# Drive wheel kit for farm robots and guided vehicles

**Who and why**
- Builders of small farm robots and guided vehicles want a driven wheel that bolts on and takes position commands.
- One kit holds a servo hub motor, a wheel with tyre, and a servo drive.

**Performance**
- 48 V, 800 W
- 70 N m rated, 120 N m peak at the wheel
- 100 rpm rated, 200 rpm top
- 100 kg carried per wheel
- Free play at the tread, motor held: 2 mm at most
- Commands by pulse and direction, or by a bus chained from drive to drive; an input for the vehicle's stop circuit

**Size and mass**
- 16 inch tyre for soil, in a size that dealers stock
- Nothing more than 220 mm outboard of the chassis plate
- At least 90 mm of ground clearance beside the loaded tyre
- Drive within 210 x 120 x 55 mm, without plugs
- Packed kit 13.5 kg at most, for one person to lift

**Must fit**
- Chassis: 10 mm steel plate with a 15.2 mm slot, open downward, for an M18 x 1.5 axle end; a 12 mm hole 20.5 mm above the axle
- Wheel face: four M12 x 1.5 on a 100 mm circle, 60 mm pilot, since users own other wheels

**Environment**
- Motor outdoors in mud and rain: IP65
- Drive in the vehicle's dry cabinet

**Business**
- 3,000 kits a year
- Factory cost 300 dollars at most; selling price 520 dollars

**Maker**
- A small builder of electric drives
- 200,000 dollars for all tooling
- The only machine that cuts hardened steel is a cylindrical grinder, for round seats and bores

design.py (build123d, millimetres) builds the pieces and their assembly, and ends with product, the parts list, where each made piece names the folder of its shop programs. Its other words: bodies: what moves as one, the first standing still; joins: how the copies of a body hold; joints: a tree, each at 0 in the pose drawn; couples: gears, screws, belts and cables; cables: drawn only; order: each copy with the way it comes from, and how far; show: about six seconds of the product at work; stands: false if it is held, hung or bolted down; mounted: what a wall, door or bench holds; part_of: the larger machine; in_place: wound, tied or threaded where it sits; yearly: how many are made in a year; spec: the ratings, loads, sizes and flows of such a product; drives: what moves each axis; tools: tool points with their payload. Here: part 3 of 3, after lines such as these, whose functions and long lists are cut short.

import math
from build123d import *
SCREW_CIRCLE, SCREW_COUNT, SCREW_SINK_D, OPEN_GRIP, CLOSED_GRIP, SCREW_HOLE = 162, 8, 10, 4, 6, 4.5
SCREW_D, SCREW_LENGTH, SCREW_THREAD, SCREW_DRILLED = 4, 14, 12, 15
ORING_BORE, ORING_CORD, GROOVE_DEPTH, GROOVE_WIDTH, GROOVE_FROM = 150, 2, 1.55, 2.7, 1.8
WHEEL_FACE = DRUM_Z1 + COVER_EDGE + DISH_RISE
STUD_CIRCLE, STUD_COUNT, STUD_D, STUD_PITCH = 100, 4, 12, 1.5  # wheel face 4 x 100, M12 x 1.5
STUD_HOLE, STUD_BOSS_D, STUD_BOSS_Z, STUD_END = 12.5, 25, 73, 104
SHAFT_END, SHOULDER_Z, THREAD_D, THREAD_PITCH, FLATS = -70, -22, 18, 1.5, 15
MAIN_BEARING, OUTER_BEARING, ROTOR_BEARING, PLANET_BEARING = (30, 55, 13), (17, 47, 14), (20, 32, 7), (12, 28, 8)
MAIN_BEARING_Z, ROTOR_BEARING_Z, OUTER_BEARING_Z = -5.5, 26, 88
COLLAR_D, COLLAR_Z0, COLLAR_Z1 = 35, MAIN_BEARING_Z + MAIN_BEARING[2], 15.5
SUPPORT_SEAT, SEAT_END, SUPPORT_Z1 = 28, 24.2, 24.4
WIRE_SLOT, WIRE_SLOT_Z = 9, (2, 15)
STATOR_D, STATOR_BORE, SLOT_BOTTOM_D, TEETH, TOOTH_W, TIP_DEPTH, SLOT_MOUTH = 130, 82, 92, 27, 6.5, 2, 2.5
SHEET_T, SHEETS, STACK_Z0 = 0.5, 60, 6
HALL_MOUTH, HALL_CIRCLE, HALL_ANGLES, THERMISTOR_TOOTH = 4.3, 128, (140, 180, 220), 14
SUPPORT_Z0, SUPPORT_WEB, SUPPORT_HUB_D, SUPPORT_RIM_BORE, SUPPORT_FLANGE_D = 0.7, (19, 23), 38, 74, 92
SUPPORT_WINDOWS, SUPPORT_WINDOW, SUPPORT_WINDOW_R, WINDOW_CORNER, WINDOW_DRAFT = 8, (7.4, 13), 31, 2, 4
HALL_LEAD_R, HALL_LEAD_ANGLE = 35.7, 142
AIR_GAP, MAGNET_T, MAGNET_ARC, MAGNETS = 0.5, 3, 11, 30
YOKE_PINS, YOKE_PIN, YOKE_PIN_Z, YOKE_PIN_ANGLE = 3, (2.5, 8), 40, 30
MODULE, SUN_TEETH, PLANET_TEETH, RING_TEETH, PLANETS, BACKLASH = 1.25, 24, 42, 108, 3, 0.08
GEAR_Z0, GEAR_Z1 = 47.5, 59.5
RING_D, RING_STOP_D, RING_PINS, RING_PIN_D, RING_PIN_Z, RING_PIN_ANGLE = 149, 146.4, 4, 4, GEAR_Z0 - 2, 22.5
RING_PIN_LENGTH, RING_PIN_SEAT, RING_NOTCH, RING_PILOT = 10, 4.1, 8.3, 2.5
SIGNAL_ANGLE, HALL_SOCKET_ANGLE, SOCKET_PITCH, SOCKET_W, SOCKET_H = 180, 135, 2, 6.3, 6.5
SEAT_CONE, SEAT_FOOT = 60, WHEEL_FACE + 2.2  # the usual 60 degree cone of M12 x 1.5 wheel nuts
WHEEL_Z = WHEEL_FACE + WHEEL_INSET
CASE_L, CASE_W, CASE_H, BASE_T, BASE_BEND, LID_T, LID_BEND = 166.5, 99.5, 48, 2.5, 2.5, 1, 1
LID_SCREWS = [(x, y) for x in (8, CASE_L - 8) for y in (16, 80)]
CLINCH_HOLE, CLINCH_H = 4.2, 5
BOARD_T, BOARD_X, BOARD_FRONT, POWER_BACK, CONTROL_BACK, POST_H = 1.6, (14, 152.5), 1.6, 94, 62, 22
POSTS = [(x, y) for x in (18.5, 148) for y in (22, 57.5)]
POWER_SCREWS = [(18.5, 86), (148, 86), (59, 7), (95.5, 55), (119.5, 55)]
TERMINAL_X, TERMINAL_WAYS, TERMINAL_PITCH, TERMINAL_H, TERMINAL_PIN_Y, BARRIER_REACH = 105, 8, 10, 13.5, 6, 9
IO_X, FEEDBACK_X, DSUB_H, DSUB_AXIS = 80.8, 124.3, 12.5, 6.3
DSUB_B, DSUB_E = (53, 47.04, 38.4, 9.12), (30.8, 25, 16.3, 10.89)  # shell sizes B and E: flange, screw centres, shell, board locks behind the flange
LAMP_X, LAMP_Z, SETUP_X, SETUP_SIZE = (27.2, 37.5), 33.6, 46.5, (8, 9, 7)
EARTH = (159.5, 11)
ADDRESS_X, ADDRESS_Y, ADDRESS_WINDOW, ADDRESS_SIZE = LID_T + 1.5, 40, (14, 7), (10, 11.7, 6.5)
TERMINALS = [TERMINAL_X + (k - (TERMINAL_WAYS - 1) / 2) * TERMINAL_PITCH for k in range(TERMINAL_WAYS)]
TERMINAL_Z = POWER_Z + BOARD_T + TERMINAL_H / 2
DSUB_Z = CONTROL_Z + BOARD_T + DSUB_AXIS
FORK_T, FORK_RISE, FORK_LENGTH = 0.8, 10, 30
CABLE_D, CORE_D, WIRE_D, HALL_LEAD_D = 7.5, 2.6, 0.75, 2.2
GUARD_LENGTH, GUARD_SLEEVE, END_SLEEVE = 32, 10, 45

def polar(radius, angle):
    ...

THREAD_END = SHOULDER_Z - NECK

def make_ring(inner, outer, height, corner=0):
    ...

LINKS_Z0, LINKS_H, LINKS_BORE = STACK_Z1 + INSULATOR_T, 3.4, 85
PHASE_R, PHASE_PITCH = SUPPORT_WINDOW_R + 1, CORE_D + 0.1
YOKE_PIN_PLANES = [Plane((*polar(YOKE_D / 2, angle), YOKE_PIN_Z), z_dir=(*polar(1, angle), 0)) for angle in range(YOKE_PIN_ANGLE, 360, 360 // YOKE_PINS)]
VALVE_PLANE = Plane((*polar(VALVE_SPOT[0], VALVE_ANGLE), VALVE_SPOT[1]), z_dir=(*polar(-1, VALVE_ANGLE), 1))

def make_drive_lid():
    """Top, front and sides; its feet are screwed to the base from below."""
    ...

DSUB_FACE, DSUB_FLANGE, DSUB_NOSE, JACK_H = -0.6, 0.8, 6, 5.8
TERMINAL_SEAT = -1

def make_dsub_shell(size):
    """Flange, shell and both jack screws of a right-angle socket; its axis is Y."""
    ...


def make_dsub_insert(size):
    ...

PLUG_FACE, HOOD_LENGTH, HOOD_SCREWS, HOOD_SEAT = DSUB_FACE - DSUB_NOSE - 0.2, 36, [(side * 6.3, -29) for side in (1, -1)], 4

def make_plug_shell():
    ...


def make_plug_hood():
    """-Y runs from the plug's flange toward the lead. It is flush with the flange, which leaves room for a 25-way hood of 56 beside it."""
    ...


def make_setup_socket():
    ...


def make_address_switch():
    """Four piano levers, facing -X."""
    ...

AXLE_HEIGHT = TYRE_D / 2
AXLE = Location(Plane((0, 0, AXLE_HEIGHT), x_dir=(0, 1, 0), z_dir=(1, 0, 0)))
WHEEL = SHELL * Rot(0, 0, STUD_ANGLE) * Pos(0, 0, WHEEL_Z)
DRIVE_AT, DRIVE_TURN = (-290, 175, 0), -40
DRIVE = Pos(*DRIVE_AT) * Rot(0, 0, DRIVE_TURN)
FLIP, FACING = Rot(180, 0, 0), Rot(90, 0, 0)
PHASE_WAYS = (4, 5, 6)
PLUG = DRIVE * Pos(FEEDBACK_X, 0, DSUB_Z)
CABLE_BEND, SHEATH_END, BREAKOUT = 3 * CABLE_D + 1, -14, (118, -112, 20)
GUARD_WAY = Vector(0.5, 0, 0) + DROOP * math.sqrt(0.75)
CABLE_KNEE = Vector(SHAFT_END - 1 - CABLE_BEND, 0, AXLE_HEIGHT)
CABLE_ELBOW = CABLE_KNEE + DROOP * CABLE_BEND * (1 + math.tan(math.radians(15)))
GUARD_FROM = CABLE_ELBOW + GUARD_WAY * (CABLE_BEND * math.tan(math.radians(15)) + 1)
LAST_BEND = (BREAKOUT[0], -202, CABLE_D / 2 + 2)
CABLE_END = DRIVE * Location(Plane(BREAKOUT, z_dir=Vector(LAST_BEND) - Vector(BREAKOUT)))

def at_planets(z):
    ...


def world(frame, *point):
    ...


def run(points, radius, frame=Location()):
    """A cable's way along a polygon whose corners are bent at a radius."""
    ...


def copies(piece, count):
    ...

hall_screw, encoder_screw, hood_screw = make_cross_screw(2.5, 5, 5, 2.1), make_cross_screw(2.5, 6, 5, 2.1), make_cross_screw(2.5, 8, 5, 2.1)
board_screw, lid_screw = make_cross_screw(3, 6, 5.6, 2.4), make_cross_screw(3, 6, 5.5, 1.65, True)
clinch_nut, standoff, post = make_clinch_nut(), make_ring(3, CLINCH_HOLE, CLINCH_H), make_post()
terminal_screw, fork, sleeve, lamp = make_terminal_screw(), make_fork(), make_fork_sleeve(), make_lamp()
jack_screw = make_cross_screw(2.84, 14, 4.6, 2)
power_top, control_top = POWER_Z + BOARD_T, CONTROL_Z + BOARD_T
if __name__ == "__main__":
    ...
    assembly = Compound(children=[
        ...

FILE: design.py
        DRIVE * Pos(IO_X, 0, DSUB_Z) * make_dsub_insert(DSUB_B),  # Control socket-1
        PLUG * make_dsub_shell(DSUB_E),  # Feedback socket shell-1
        PLUG * make_dsub_insert(DSUB_E),  # Feedback socket-1
        DRIVE * Pos(SETUP_X, 0, control_top) * make_setup_socket(),  # Setup socket-1
        DRIVE * Pos(LAMP_X[0], 0, control_top) * lamp,  # Alarm lamp-1
        DRIVE * Pos(LAMP_X[1], 0, control_top) * lamp,  # Ready lamp-1
        DRIVE * Pos(ADDRESS_X, ADDRESS_Y, control_top) * make_address_switch(),  # Address switch-1
        DRIVE * make_drive_lid(),  # Drive lid-1
        *[DRIVE * Pos(x, y, BASE_T + LID_T) * clinch_nut for x, y in LID_SCREWS],  # Clinch nut
        DRIVE * Pos(EARTH[0], LID_T, EARTH[1]) * Rot(-90, 0, 0) * clinch_nut,  # Clinch nut
        *[DRIVE * Pos(x, y, 0) * FLIP * lid_screw for x, y in LID_SCREWS],  # Lid screw
        DRIVE * Pos(EARTH[0], 0, EARTH[1]) * FACING * make_ring(3.2, 7, 0.5),  # Earth washer-1
        DRIVE * Pos(EARTH[0], -0.5, EARTH[1]) * FACING * board_screw,  # Earth screw-1
        *[DRIVE * Pos(TERMINALS[k], TERMINAL_SEAT, TERMINAL_Z) * fork for k in PHASE_WAYS],  # Fork terminal
        *[DRIVE * Pos(TERMINALS[k], TERMINAL_SEAT - 7, TERMINAL_Z + FORK_RISE) * FACING * sleeve for k in PHASE_WAYS],  # Fork sleeve
        PLUG * make_plug_shell(),  # Feedback plug-1
        PLUG * Pos(0, PLUG_FACE - 0.8, 0) * make_plug_hood(),  # Plug hood-1
        *[PLUG * Pos(x, PLUG_FACE - 0.8 + y, HOOD_SEAT) * hood_screw for x, y in HOOD_SCREWS],  # Hood screw
        *[PLUG * Pos(side * DSUB_E[1] / 2, PLUG_FACE - 9.8, 0) * FACING * jack_screw for side in (1, -1)],  # Plug screw
    ])

OUTBOARD, INBOARD, ABOVE, BELOW = [1, 0, 0], [-1, 0, 0], [0, 0, 1], [0, 0, -1]
AHEAD, BEHIND = ([round(v, 4) for v in Vector(0, way, 0).rotate(Axis.Z, DRIVE_TURN)] for way in (-1, 1))
ALONG_CABLE = [round(v, 4) for v in GUARD_WAY]
PLANET_BODIES = [f"planet {k + 1}" for k in range(PLANETS)]
FLOOR, LINKS_MID = CABLE_D / 2, LINKS_Z0 + LINKS_H / 2
CORE_R, CORE_BEND, SLOT_RUN_Z, PLUG_Z = CORE_D / math.sqrt(2), 3 * CORE_D, WIRE_SLOT_Z[1] - 3, SUPPORT_Z1 - 3.5
GUARD_END = GUARD_FROM + GUARD_WAY * (GUARD_LENGTH + 16)
CABLE_LOOPS = [(308, -82, FLOOR), (308, -222, FLOOR), (24, -228, FLOOR), (24, -156, FLOOR), (272, -146, FLOOR), (272, -198, FLOOR), LAST_BEND, BREAKOUT]
PHASE_COLOURS, SIGNAL_COLOURS = ("#e6c619", "#12a078", "#1482dc"), ("red", "black", "white", "#3aa655", "#2a7fd4", "#c060a8", "#e6c619", "#8a5a30")
SIGNAL_PLACES = [(x * WIRE_D, z * WIRE_D) for z in (-0.55, 0.55) for x in (-1.65, -0.55, 0.55, 1.65)]


def put(names, way, travel=60):
    return {"put": [names] if isinstance(names, str) else names, "from": way, "travel": travel}


def group(name, first, *steps):
    return {"group": name, "steps": [{"put": [first]}, *steps]}


def normal(frame, plane):
    return [round(v, 4) for v in world(frame, *plane.z_dir) - frame.position]


def bearing(name, number=1):
    return [f"{name} inner ring-{number}", f"{name} outer ring-{number}"]


def made(folder, material, finish, **more):
    return {"folder": folder, "material": material, "finish": finish, **more}


def bought(name, finish, material, grams, **more):
    return {"bought": name, "finish": finish, "material": material, "grams": grams, **more}


def thread(male, d, pitch, start, end):
    """Between two heights on the piece's own axis, or between two points."""
    ends = [[0, 0, p] if isinstance(p, (int, float)) else list(p) for p in (start, end)]
    return {"male": male, "d": d, "pitch": pitch, "from": ends[0], "to": ends[1]}


def rings(name, number):
    return {f"{name} {ring} ring": {"bought": f"BEARING {number}"} for ring in ("inner", "outer")}


BLACK, GLOSS, STAINLESS, NYLON = "#34373d paint", "#1b1d21 paint", "stainless steel 304", "PA6"
product = {
    "name": "Servo hub motor wheel kit, 16 inch, 48 V, 800 W",
    "yearly": 3000,
    "part_of": "farm robot or guided vehicle",
    "stands": False,
    "mounted": ["Shaft-1", "Drive base-1"],
    "pieces": {
        "Shaft": made("shaft", "alloy steel 42CrMo4", "#5a4c47 blackened steel", threads=[thread(True, THREAD_D, THREAD_PITCH, SHAFT_END, THREAD_END)]),
        "Open cover": made("open_cover", "aluminium A380", BLACK),
        "Closed cover": made("closed_cover", "aluminium A380", BLACK),
        "Drum": made("drum", "aluminium 6061-T6", GLOSS),
        "Torque washer": made("torque_washer", "mild steel S235", "zinc steel"),
        "Stator support": made("stator_support", "aluminium A380", "aluminium"),
        "Stator spacer": made("stator_spacer", "free-cutting steel 11SMnPb30", "blackened steel"),
        "Lamination": made("lamination", "electrical steel M400-50A", "steel"),

        "End insulator": made("end_insulator", "card", "#e3d6a8 plastic"),
        "Hall board": made("hall_board", "FR4", "green"),
        "Rotor yoke": made("rotor_yoke", "mild steel S235", "zinc steel"),
        "Rotor hub": made("rotor_hub", "aluminium A380", "aluminium"),
        "Sun gear": made("sun_gear", "case-hardening steel 16MnCr5", "steel"),
        "Planet gear": made("planet_gear", "case-hardening steel 16MnCr5", "steel"),
        "Ring gear": made("ring_gear", "alloy steel 42CrMo4", "steel"),
        "Planet pin": made("planet_pin", "steel C45", "steel"),
        "Carrier": made("carrier", "alloy steel 42CrMo4", "blackened steel"),
        "Encoder board": made("encoder_board", "FR4", "green"),
        "Wheel disc": made("wheel_disc", "steel DC01", GLOSS),
        "Rim ring": made("rim_ring", "steel DC01", GLOSS),
        "Drive base": made("drive_base", "aluminium 5052-H32", GLOSS),
        "Drive lid": made("drive_lid", "steel DC01", "#26282c paint"),
        "Power board": made("power_board", "FR4", "green"),
        "Control board": made("control_board", "FR4", "green"),
        **rings("Rotor bearing", 6804), **rings("Planet bearing", 6001),
        **{f"Main bearing {ring} ring": bought("deep groove ball bearing 6006-2RS C3, 30 x 55 x 13", "steel", "bearing steel 100Cr6", grams)
           for ring, grams in (("inner", 55), ("outer", 61))},
        **{f"Outer bearing {ring} ring": bought("deep groove ball bearing 6303-2RS C3, 17 x 47 x 14", "steel", "bearing steel 100Cr6", grams)
           for ring, grams in (("inner", 53), ("outer", 62))},
        "Shoulder washer": bought("hardened washer 19 x 33 x 3, 300 HV, edges chamfered 1.2 mm", "zinc steel", "steel", 11.6),
        "Locking washers": bought("wedge-locking washer pair M18, wide, 19.5 x 34.5 x 3.4", "zinc steel", "steel", 16),  # the pair is drawn as one ring
        "Shaft nut": bought("flange nut M18 x 1.5, class 10", "blackened steel", "steel", 60, threads=[thread(False, THREAD_D, THREAD_PITCH, 0, 18)]),
        "Cable seal": bought("flexible epoxy potting compound, 150 C", "black plastic", "epoxy", 0.8),
        "Lead grommet": bought("silicone wire grommet 13.6 x 8 x 6, for three leads", "black rubber", "silicone", 0.6),
        "Shaft seal": bought("double-lip shaft seal TC 28 x 35 x 5, NBR", "black rubber", "rubber NBR", 4),
        "Cover O-ring": {"bought": f"ORING {ORING_BORE}x{ORING_CORD}", "material": "rubber NBR"},
        "Cover screw": {"bought": f"ISO4762 M{SCREW_D}x{SCREW_LENGTH}", "finish": "stainless steel"},
        "Wheel stud": bought("knurled wheel stud M12 x 1.5 x 31, grade 10.9", "zinc steel", "steel", 35,
                             threads=[thread(True, STUD_D, STUD_PITCH, WHEEL_FACE - 0.7, STUD_END)]),
        "Wheel nut": bought("domed wheel nut M12 x 1.5, 60 degree cone, 19 across flats", "chrome", "steel", 49,
                            threads=[thread(False, STUD_D, STUD_PITCH, SEAT_FOOT, STUD_END + 2)]),
        "Stator key": bought("parallel key DIN 6885 AB 5 x 5 x 8", "steel", "steel C45", 1.5),
        "Carrier key": bought("parallel key DIN 6885 A 6 x 6 x 22", "steel", "steel C45", 5.8),
        "Ring gear key": {"bought": f"ISO2338 {RING_PIN_D}x{RING_PIN_LENGTH}"},
        "Yoke pin": {"bought": "ISO2338 2.5x8"},
        "Coil": bought("enamelled copper wire 6 x 0.85 mm, class H, 7 turns on an aramid slot liner", "copper", "copper", 19),
        "Winding links": bought("enamelled copper wire 6 x 0.85 mm, sleeved and laced, star connection", "copper", "copper", 24),
        "Hall sensor": bought("Hall latch SS41F, TO-92S, 5 V, 150 C", "black plastic", "epoxy", 0.1),
        "Thermistor": bought("NTC thermistor 10 k, 200 C", "black plastic", "epoxy", 0.1),
        "Hall board screw": {"bought": "ISO7045 M2.5x5"},
        "Magnet": bought("arc magnet NdFeB N42SH 30 x 13 x 3", "nickel", "neodymium", 8.6),
        "Rotor snap ring": bought("shaft snap ring SW 20", "blackened steel", "spring steel", 1, flexible=True),
        "Planet snap ring": bought("circlip DIN 472 28 x 1.2", "blackened steel", "spring steel", 2, flexible=True),  # drawn without its eyes
        "Pin circlip": bought("circlip DIN 471 12 x 1", "blackened steel", "spring steel", 0.5, flexible=True),
        "Bearing shim": bought("shim rings DIN 988 17 x 24, pack of 0.5 and 0.2", "steel", "steel", 1.2),
        "Encoder board screw": {"bought": "ISO7045 M2.5x6"},
        "Encoder magnet": bought("magnetic nonius code disc 38 x 55 x 1.5, 64 and 63 pole pairs on a steel back, 125 C", "blackened steel", "steel", 11),
        **{f"{name} {half}": bought(f"keyed latching {kind} 2 x {ways // 2}, 2 mm pitch, 125 C", "black plastic", "PPS-GF40", 0.4)
           for name, ways in (("Signal", 8), ("Hall", 6)) for half, kind in (("socket", "header"), ("plug", "crimp housing"))},
        "Valve": bought("snap-in tyre valve TR412 with cap", "black rubber", "rubber EPDM", 7),
        "Tyre": bought("tubeless stud tyre 4.80/4.00-8, 4 ply", "#232427 rubber", "rubber NR", 1800),
        "Cable guard": bought("spring cable guard 7.5 x 32", "stainless steel", STAINLESS, 5),
        "Guard sleeve": bought("heat-shrink sleeve 12 mm, with adhesive", "black rubber", "TPE", 0.4),
        "End sleeve": bought("heat-shrink sleeve 12 mm, with adhesive, 45 long", "black rubber", "TPE", 0.9),
        "Standoff": {"bought": f"STANDOFF M3x{CLINCH_H}"},
        "Clinch nut": {"bought": "CLINCH M3"},
        "Thermal pad": bought("self-adhesive silicone thermal pad 3 mm, 5 W/mK", "#7f9fc0 rubber", "silicone", 20),
        "Barrier terminal": bought("barrier terminal 8-way, 10 mm pitch, 300 V 50 A, copper pins 2 x 1.5", "black plastic", "PBT-GF30 V0", 30,
                                   threads=[thread(False, 4, 0.7, (x - TERMINAL_X, TERMINAL_SEAT, TERMINAL_H / 2),
                                                   (x - TERMINAL_X, TERMINAL_SEAT + 7, TERMINAL_H / 2)) for x in TERMINALS]),
        "Terminal screw": bought("terminal screw M4x7 with square washer", "nickel", "steel", 1.5, threads=[thread(True, 4, 0.7, 0, -6.2)]),
        "Network socket": bought("shielded double RJ45 socket", "black plastic", NYLON, 4),
        "Network socket shield": bought("shielded double RJ45 socket", "nickel", "brass C260", 3),
        "Control socket": bought("D-sub socket 25-way, right-angle, with jack screws", "black plastic", "PBT-GF30", 8),
        "Control socket shell": bought("D-sub socket 25-way, right-angle, with jack screws", "nickel", "steel", 6),
        "Feedback socket": bought("D-sub socket 15-way HD, right-angle, with jack screws", "black plastic", "PBT-GF30", 5),
        "Feedback socket shell": bought("D-sub socket 15-way HD, right-angle, with jack screws", "nickel", "steel", 4,
                                        threads=[thread(False, 2.84, 0.635, (side * DSUB_E[1] / 2, DSUB_FACE - JACK_H, 0),
                                                        (side * DSUB_E[1] / 2, DSUB_FACE, 0)) for side in (1, -1)]),
        "Setup socket": bought("keyed socket 3-way, 2 mm pitch, right-angle", "white plastic", NYLON, 0.4),
        "Alarm lamp": bought("LED 3 mm red in right-angle holder", "#a01c24 plastic", "PC", 0.3),
        "Ready lamp": bought("LED 3 mm green in right-angle holder", "#1c7a5a plastic", "PC", 0.3),
        "Address switch": bought("piano DIP switch 4-way", "red plastic", NYLON, 0.8),
        "Link header": bought("stacking pin header 2 x 15, 2.54 mm", "black plastic", NYLON, 5),
        "Link socket": bought("pin socket 2 x 15, 2.54 mm", "black plastic", NYLON, 2.5),
        "Board post": bought("hexagon spacer M3 x 22, male-female", "brass", "brass C360", 3.8,
                             threads=[thread(True, 3, 0.5, 0, -6), thread(False, 3, 0.5, POST_H, POST_H - 7)]),
        "Board screw": {"bought": "ISO7045 M3x6"},
        "Lid screw": bought("countersunk screw ISO 7046 M3x6", "blackened steel", "steel", 0.35, threads=[thread(True, 3, 0.5, -1.65, -6)]),
        "Earth screw": {"bought": "ISO7045 M3x6", "finish": "nickel"},
        "Earth washer": {"bought": "ISO7089 M3"},
        "Fork terminal": bought("crimp fork terminal 2.6 to 6 mm2, M4, 50 A", "tin", "copper", 1.2),
        "Fork sleeve": bought("heat-shrink sleeve 6 mm", "black rubber", "TPE", 0.3),
        "Feedback plug": bought("D-sub plug 15-way HD with hood", "nickel", "steel", 3.5),
        "Plug hood": bought("D-sub plug 15-way HD with hood", "#474d5c plastic", "ABS", 7,
                            threads=[thread(False, 2.5, 0.45, (x, y, 0), (x, y, -HOOD_SEAT)) for x, y in HOOD_SCREWS]),
        "Hood screw": {"bought": "ISO7045 M2.5x8", "finish": "nickel"},
        "Plug screw": bought("jack screw 4-40 UNC x 14", "nickel", "steel", 0.8, threads=[thread(True, 2.84, 0.635, -9, -14)]),
    },
    "bodies": {
        "axle": ["Shaft-1"],
        "wheel": ["Open cover-1", "Drum-1", "Closed cover-1", *copies("Cover O-ring", 2), *copies("Cover screw", 2 * SCREW_COUNT), "Shaft seal-1",
                  "Main bearing outer ring-1", "Outer bearing outer ring-1", "Ring gear-1", *copies("Ring gear key", RING_PINS),
                  *copies("Wheel stud", STUD_COUNT), *copies("Wheel nut", STUD_COUNT),
                  "Wheel disc-1", "Rim ring-1", "Valve-1", "Tyre-1"],
        "rotor": ["Rotor hub-1", "Rotor yoke-1", *copies("Yoke pin", YOKE_PINS), *copies("Magnet", MAGNETS), *copies("Rotor bearing outer ring", 2), "Sun gear-1",
                  "Encoder magnet-1"],
        **{body: [f"{piece}-{k + 1}" for piece in ("Planet gear", "Planet bearing outer ring", "Planet snap ring")] for k, body in enumerate(PLANET_BODIES)},
    },
    # Every screw of the motor goes in with medium thread locker, the shaft nut on its locking washers without; the gears run in 15 g of lithium grease
    "joins": [
        ["Main bearing inner ring-1", "Shaft-1", "press"], ["Carrier-1", "Shaft-1", "press"],
        ["Cable seal-1", "Shaft-1", "glue"],  # 55 mm of potting seal the sheath and its core, and anchor it against 500 N
        ["Lead grommet-1", "Stator support-1", "press"],
        ["Stator support-1", "Shaft-1", "glue"],  # retaining compound; the two keys carry the torque
        *[[name, "Stator support-1", "glue"] for name in copies("Lamination", SHEETS) + copies("End insulator", 2)],  # bonded, and keyed by their tongues
        *[[name, "End insulator-2", "glue"] for name in copies("Coil", TEETH) + ["Winding links-1"]],
        *[[name, "Hall board-1", "solder"] for name in copies("Hall sensor", 3) + ["Thermistor-1"]],
        ["Thermistor-1", f"Coil-{THERMISTOR_TOOTH + 1}", "glue"],
        *[join for name in ("Signal", "Hall") for join in ([f"{name} socket-1", "Encoder board-1", "solder"], [f"{name} plug-1", f"{name} socket-1", "press"])],
        # Both turning outer rings are pressed in; the standing inner ring of the outer bearing slides on the shaft, and puts inward thrust on the shim and the carrier
        ["Main bearing outer ring-1", "Open cover-1", "press"], ["Outer bearing outer ring-1", "Closed cover-1", "press"],
        # These rings are also set with retaining compound, which holds them when the rotor is hot
        *[[name, "Rotor hub-1", "press"] for name in copies("Rotor bearing outer ring", 2)],
        ["Shaft seal-1", "Open cover-1", "press"], ["Ring gear-1", "Drum-1", "press"],
        *[[name, "Drum-1", "glue"] for name in copies("Ring gear key", RING_PINS)],  # retaining compound, which also takes up their play in the ring
        *[[name, "Closed cover-1", "press"] for name in copies("Wheel stud", STUD_COUNT)],  # knurled, and bedded in sealant
        ["Encoder magnet-1", "Rotor hub-1", "glue"],
        ["Rotor yoke-1", "Rotor hub-1", "press"], *[[name, "Rotor yoke-1", "press"] for name in copies("Yoke pin", YOKE_PINS)],
        ["Sun gear-1", "Rotor hub-1", "glue"],  # the spline is set with retaining compound
        *[[name, "Rotor yoke-1", "glue"] for name in copies("Magnet", MAGNETS)],
        ["Rotor snap ring-1", "Shaft-1", "snap"],
        *[join for k in range(1, PLANETS + 1) for join in ([f"Planet pin-{k}", "Carrier-1", "press"], [f"Planet bearing outer ring-{k}", f"Planet gear-{k}", "press"],
                                                           [f"Planet snap ring-{k}", f"Planet gear-{k}", "snap"], [f"Pin circlip-{k}", f"Planet pin-{k}", "snap"])],
        ["Rim ring-1", "Wheel disc-1", "weld"],  # an airtight MIG fillet all round
        ["Valve-1", "Wheel disc-1", "snap"],
        ["Tyre-1", "Wheel disc-1", "press"], ["Tyre-1", "Rim ring-1", "press"],  # the beads are levered over the flange and seated by the air
        ["Thermal pad-1", "Drive base-1", "glue"],
        *[[name, "Drive base-1", "press"] for name in copies("Standoff", len(POSTS + POWER_SCREWS))],
        *[[name, "Drive lid-1", "press"] for name in copies("Clinch nut", len(LID_SCREWS) + 1)],  # the paint is masked under earth washer and lid screws
        *[[f"{name}-1", "Power board-1", "solder"] for name in ("Barrier terminal", "Network socket shield", "Link header")],
        *[[f"{name}-1", "Control board-1", "solder"]
          for name in ("Control socket", "Feedback socket", "Setup socket", "Alarm lamp", "Ready lamp", "Address switch", "Link socket")],
        *[[f"Fork sleeve-{k}", f"Fork terminal-{k}", "crimp"] for k in (1, 2, 3)], ["Guard sleeve-1", "Cable guard-1", "crimp"],
    ],
    "joints": [
        {"name": "wheel", "type": "hinge", "on": "axle", "moves": "wheel", "at": [COLLAR_Z0, 0, AXLE_HEIGHT], "axis": OUTBOARD},
        {"name": "rotor", "type": "hinge", "on": "axle", "moves": "rotor", "at": [ROTOR_BEARING_Z + ROTOR_BEARING[2], 0, AXLE_HEIGHT], "axis": OUTBOARD},
        *[{"name": body, "type": "hinge", "on": "axle", "moves": body, "at": list(place.position), "axis": OUTBOARD}
          for body, place in zip(PLANET_BODIES, at_planets((GEAR_Z0 + GEAR_Z1) / 2))],
    ],
    "couples": [
        *[{"follows": body, "drive": "wheel", "ratio": RING_TEETH / PLANET_TEETH, "between": [f"Planet gear-{k + 1}", "Ring gear-1"]} for k, body in enumerate(PLANET_BODIES)],
        {"follows": "rotor", "drive": "planet 1", "ratio": -PLANET_TEETH / SUN_TEETH, "between": ["Sun gear-1", "Planet gear-1"]},
    ],
    # 0.55 N m per A rms at the rotor, 4.5 : 1 and 97 %: 70 N m at 29 A, 120 N m at 50 A; the unloaded wheel runs at 215 rpm on 48 V.
    # The rated torque holds up to 109 rpm (800 W), and falls to 38 N m at 200 rpm; the drive gives the peak for 3 s in 30.
    # In still air the winding reaches its cut-back at 135 C after about 40 minutes at the rated point.
    "drives": [{"joint": "wheel", "by": ["Coil-1", "Magnet-1"], "rated": 70, "peak": 120, "speed": 1200, "brake": False}],
    "tools": [{"on": "Tyre-1", "at": [WHEEL_Z, 0, AXLE_HEIGHT], "payload_kg": 100}],
    # Rails: 48 V, 20 A from the vehicle's battery, 30 A fuse and contactor to terminals 1 and 2; 12 V, 0.3 A and 5 V, 0.25 A from the step-down converters
    #   for gate drivers and sensors; 3.3 V, 0.15 A from the regulators for the logic.
    # Motor: bridge -> a shunt in each phase -> terminals 5, 6, 7 -> yellow, green and blue leads of 3 mm2 -> winding links. No brake, no fan.
    # Comparators shut the bridge down at 100 A in any phase, and switch the vehicle's braking resistor (terminals 3 and 4) on above 62 V.
    # Hall board with thermistor -> its lead -> encoder board -> screened bundle in the motor cable -> 15-way plug -> processor, which cuts the current back
    #   when the winding, or the NTC beside the bridge, is hot.
    # Stop: the vehicle's button opens the enable loop on the 25-way socket. The processor brakes the wheel at once; one to two seconds later a timer shuts
    #   the gate drivers down without it, and the vehicle's delayed contactor drops.
    # Parking brake: an open-drain output on the 25-way socket pulls in the relay that releases the vehicle's spring-applied brake. After a stop it drops out
    #   once the wheel stands, and at the latest when the gate drivers are shut down or the power fails.
    # The cable is one harness, its leads drawn only where they leave the sheath; it is threaded through the shaft before its forks and plug go on
    # Inside the motor the phases wear glass-fibre sleeving, and are crimped to the links and laced down with them
    "cables": [
        {"d": CABLE_D, "finish": "black rubber",
         "through": run([(SHEATH_END, 0, AXLE_HEIGHT), CABLE_KNEE, CABLE_ELBOW, GUARD_END, *(world(DRIVE, *p) for p in CABLE_LOOPS)], CABLE_BEND)},
        *[{"d": CORE_D, "finish": f"{colour} plastic",
           "through": run([(x, k * CORE_R, SHEATH_END), (x, k * PHASE_PITCH, SLOT_RUN_Z), (PHASE_R, k * PHASE_PITCH, SLOT_RUN_Z), (PHASE_R, k * PHASE_PITCH, LINKS_MID),
                           (LINKS_BORE / 2 + 1, k * PHASE_PITCH, LINKS_MID)], CORE_BEND, AXLE)}
          for colour, k, x in zip(PHASE_COLOURS, (-1, 0, 1), (0, CORE_R, 0))],
        {"d": CORE_D, "finish": "grey plastic",
         "through": run([(-CORE_R, 0, SHEATH_END), (-CORE_R, 0, SLOT_RUN_Z), (-SUPPORT_WINDOW_R, 0, SLOT_RUN_Z), (-SUPPORT_WINDOW_R, 0, PLUG_Z)], CORE_BEND, AXLE)},
        {"d": HALL_LEAD_D, "finish": "grey plastic",
         "through": run([*((*polar(HALL_LEAD_R, HALL_LEAD_ANGLE), z) for z in (SUPPORT_Z0, COLLAR_Z0 + 0.5)),
                         *((*polar(SUPPORT_WINDOW_R, HALL_SOCKET_ANGLE), z) for z in (COLLAR_Z1, PLUG_Z))], 3 * HALL_LEAD_D, AXLE)},
        *[{"d": CORE_D, "finish": f"{colour} plastic",
           "through": run([((x + BREAKOUT[0]) / 2, BREAKOUT[1], BREAKOUT[2] - 1.8 * (x == BREAKOUT[0])), (x, BREAKOUT[1] + 18, BREAKOUT[2] + 1), (TERMINALS[k], -52, TERMINAL_Z + FORK_RISE),
                           (TERMINALS[k], TERMINAL_SEAT - 9, TERMINAL_Z + FORK_RISE)], 30, DRIVE)}
          for colour, k, x in zip(PHASE_COLOURS, PHASE_WAYS, (BREAKOUT[0] - CORE_D, BREAKOUT[0], BREAKOUT[0] + CORE_D))],
        *[{"d": WIRE_D, "finish": f"{colour} plastic",
           "through": run([(BREAKOUT[0] + x, BREAKOUT[1], BREAKOUT[2] + 1.6 + z), (BREAKOUT[0] + x, BREAKOUT[1] + 12, BREAKOUT[2] + 4 + z),
                           (FEEDBACK_X + x, -62, DSUB_Z + z), (FEEDBACK_X + x, PLUG_FACE - HOOD_LENGTH + 11.2, DSUB_Z + z)], 30, DRIVE)}
          for colour, (x, z) in zip(SIGNAL_COLOURS, SIGNAL_PLACES)],
    ],
    "order": [
        group("stator", "Stator support-1", *[put(name, OUTBOARD, 40) for name in ("End insulator-1", *copies("Lamination", SHEETS), "End insulator-2")],
              *[{"put": copies("Coil", TEETH)[k::3], "in_place": "wound"} for k in range(3)], {"put": ["Winding links-1"], "in_place": "wound"},
              group("sensors", "Hall board-1", put(copies("Hall sensor", 3) + ["Thermistor-1"], OUTBOARD, 15)), put("@sensors", INBOARD, 20),
              put(copies("Hall board screw", 2), INBOARD, 15), put("Lead grommet-1", OUTBOARD, 30),
              group("encoder", "Encoder board-1", put(["Signal socket-1", "Hall socket-1"], INBOARD, 15)), put("@encoder", OUTBOARD, 30),
              put(copies("Encoder board screw", 2), OUTBOARD, 30), put("Hall plug-1", INBOARD, 30)),
        group("open cover", "Open cover-1", put(bearing("Main bearing"), OUTBOARD, 30), put("Cover O-ring-1", OUTBOARD, 15)),
        group("rotor", "Rotor hub-1", put("Rotor yoke-1", INBOARD, 45),
              *[put(f"Yoke pin-{k + 1}", normal(AXLE, plane), 15) for k, plane in enumerate(YOKE_PIN_PLANES)],
              put(copies("Magnet", MAGNETS), INBOARD, 40), put(bearing("Rotor bearing", 2), INBOARD, 45), put(bearing("Rotor bearing", 1), INBOARD, 40),
              put("Encoder magnet-1", INBOARD, 30)),
        group("carrier", "Carrier-1", put(copies("Planet pin", PLANETS), INBOARD, 20),
              *[step for k in range(1, PLANETS + 1)
                for step in (group(f"planet {k}", f"Planet gear-{k}", put(bearing("Planet bearing", k), OUTBOARD, 20), put(f"Planet snap ring-{k}", OUTBOARD, 10)),
                             put(f"@planet {k}", INBOARD, 20))],
              put(copies("Pin circlip", PLANETS), INBOARD, 10)),
        group("drum", "Drum-1", put(copies("Ring gear key", RING_PINS), OUTBOARD, 30), put("Ring gear-1", OUTBOARD, 30)),
        group("closed cover", "Closed cover-1", put(copies("Wheel stud", STUD_COUNT), INBOARD),
              put(bearing("Outer bearing"), INBOARD), put("Cover O-ring-2", INBOARD, 15)),
        group("wheel", "Wheel disc-1", put("Rim ring-1", INBOARD), put("Valve-1", normal(WHEEL, VALVE_PLANE.reverse()), 30), put("Tyre-1", INBOARD, 130)),
        group("drive", "Drive base-1", put(copies("Standoff", len(POSTS + POWER_SCREWS)), BELOW, 10), put("Thermal pad-1", ABOVE),
              group("power board", "Power board-1", put(["Barrier terminal-1", "Link header-1"], ABOVE, 20), put(["Network socket-1", "Network socket shield-1"], ABOVE, 20),
                    put([f"Terminal screw-{k + 1}" for k in range(TERMINAL_WAYS) if k not in PHASE_WAYS], AHEAD, 20)),
              put("@power board", ABOVE), put(copies("Board post", len(POSTS)) + copies("Board screw", len(POWER_SCREWS)), ABOVE),
              group("control board", "Control board-1", put("Link socket-1", BELOW, 20), put(["Control socket-1", "Control socket shell-1"], ABOVE, 20),
                    put(["Feedback socket-1", "Feedback socket shell-1"], ABOVE, 20),
                    put(["Setup socket-1", "Alarm lamp-1", "Ready lamp-1", "Address switch-1"], ABOVE, 20)),
              put("@control board", ABOVE, 30), put(copies("Board screw", len(POSTS + POWER_SCREWS))[len(POWER_SCREWS):], ABOVE, 30),
              group("lid", "Drive lid-1", {"put": copies("Clinch nut", len(LID_SCREWS)), "path": [[0, 0, 4], [CASE_W * v for v in BEHIND]]},
                    put(f"Clinch nut-{len(LID_SCREWS) + 1}", BEHIND, CASE_W)),
              put("@lid", AHEAD, 115), put(copies("Lid screw", len(LID_SCREWS)), BELOW, 15), put("Earth washer-1", AHEAD, 15), put("Earth screw-1", AHEAD, 15)),
        {"put": ["Shaft-1"]}, put("Stator key-1", [0, 1, 0], 15), put("Stator key-2", [0, -1, 0], 15), put("@stator", OUTBOARD, 100), put("Stator spacer-1", OUTBOARD, 100),
        put("Signal plug-1", INBOARD, 30), {"put": ["Cable seal-1"], "in_place": "poured"}, put("@open cover", INBOARD, 100), put("Shaft seal-1", INBOARD, 70),
        put("@rotor", OUTBOARD, 100), put("Rotor snap ring-1", OUTBOARD, 70), put("Sun gear-1", OUTBOARD, 70),
        put("Carrier key-1", [0, 1, 0], 15), put("Carrier key-2", [0, -1, 0], 15), put("@carrier", OUTBOARD),
        put("@drum", OUTBOARD, 100), put(copies("Cover screw", SCREW_COUNT), INBOARD, 30),
        put("Bearing shim-1", OUTBOARD, 20), put("@closed cover", OUTBOARD), put(copies("Cover screw", 2 * SCREW_COUNT)[SCREW_COUNT:], OUTBOARD, 30),
        # On the vehicle a 10 mm chassis plate goes between the shoulder washer and the torque washer. The torque washer is drawn with its tab inboard,
        # but must be packed with it outboard: the nut can't pass the cable's plug, so the builder can't turn the washer round
        put("Shoulder washer-1", INBOARD), put("Torque washer-1", INBOARD), put("Locking washers-1", INBOARD), put("Shaft nut-1", INBOARD),
        put("Cable guard-1", ALONG_CABLE, 40), put("Guard sleeve-1", ALONG_CABLE, 20), put("End sleeve-1", normal(CABLE_END, Plane.YX), END_SLEEVE),
        put("@wheel", OUTBOARD), put(copies("Wheel nut", STUD_COUNT), OUTBOARD, 100), put("@drive", ABOVE),
        *[step for k in (1, 2, 3) for step in (group(f"fork {k}", f"Fork terminal-{k}", put(f"Fork sleeve-{k}", AHEAD, 15)), put(f"@fork {k}", AHEAD, 30))],
        put([f"Terminal screw-{k + 1}" for k in PHASE_WAYS], AHEAD, 45), put(["Feedback plug-1", "Plug hood-1"], AHEAD, 30), put(copies("Plug screw", 2), AHEAD, 45),
        put(copies("Hood screw", 2), ABOVE, 20),
    ],
    "show": [{"move": {"wheel": 720}, "seconds": 3, "steady": True}, {"move": {"wheel": 540}, "seconds": 1.2}, {"move": {"wheel": 630}, "seconds": 0.8},
             {"move": {"wheel": 360}, "seconds": 1.2}],
    "spec": {
        "grams": 12000,
        "volts": 48, "watts": 800,
        "ip": 65,  # of the motor only; the drive, with its open terminals, is IP20 and goes in the vehicle's dry enclosure
        "mates": [["Closed cover-1", "PCD 100"], ["Shaft-1", "M18x1.5"]],
        "loads": [{"on": "Tyre-1", "newtons": 1000, "way": ABOVE, "at": [WHEEL_Z, 0, 0]}, {"joint": "wheel", "newton_metres": 120}],
    },
}
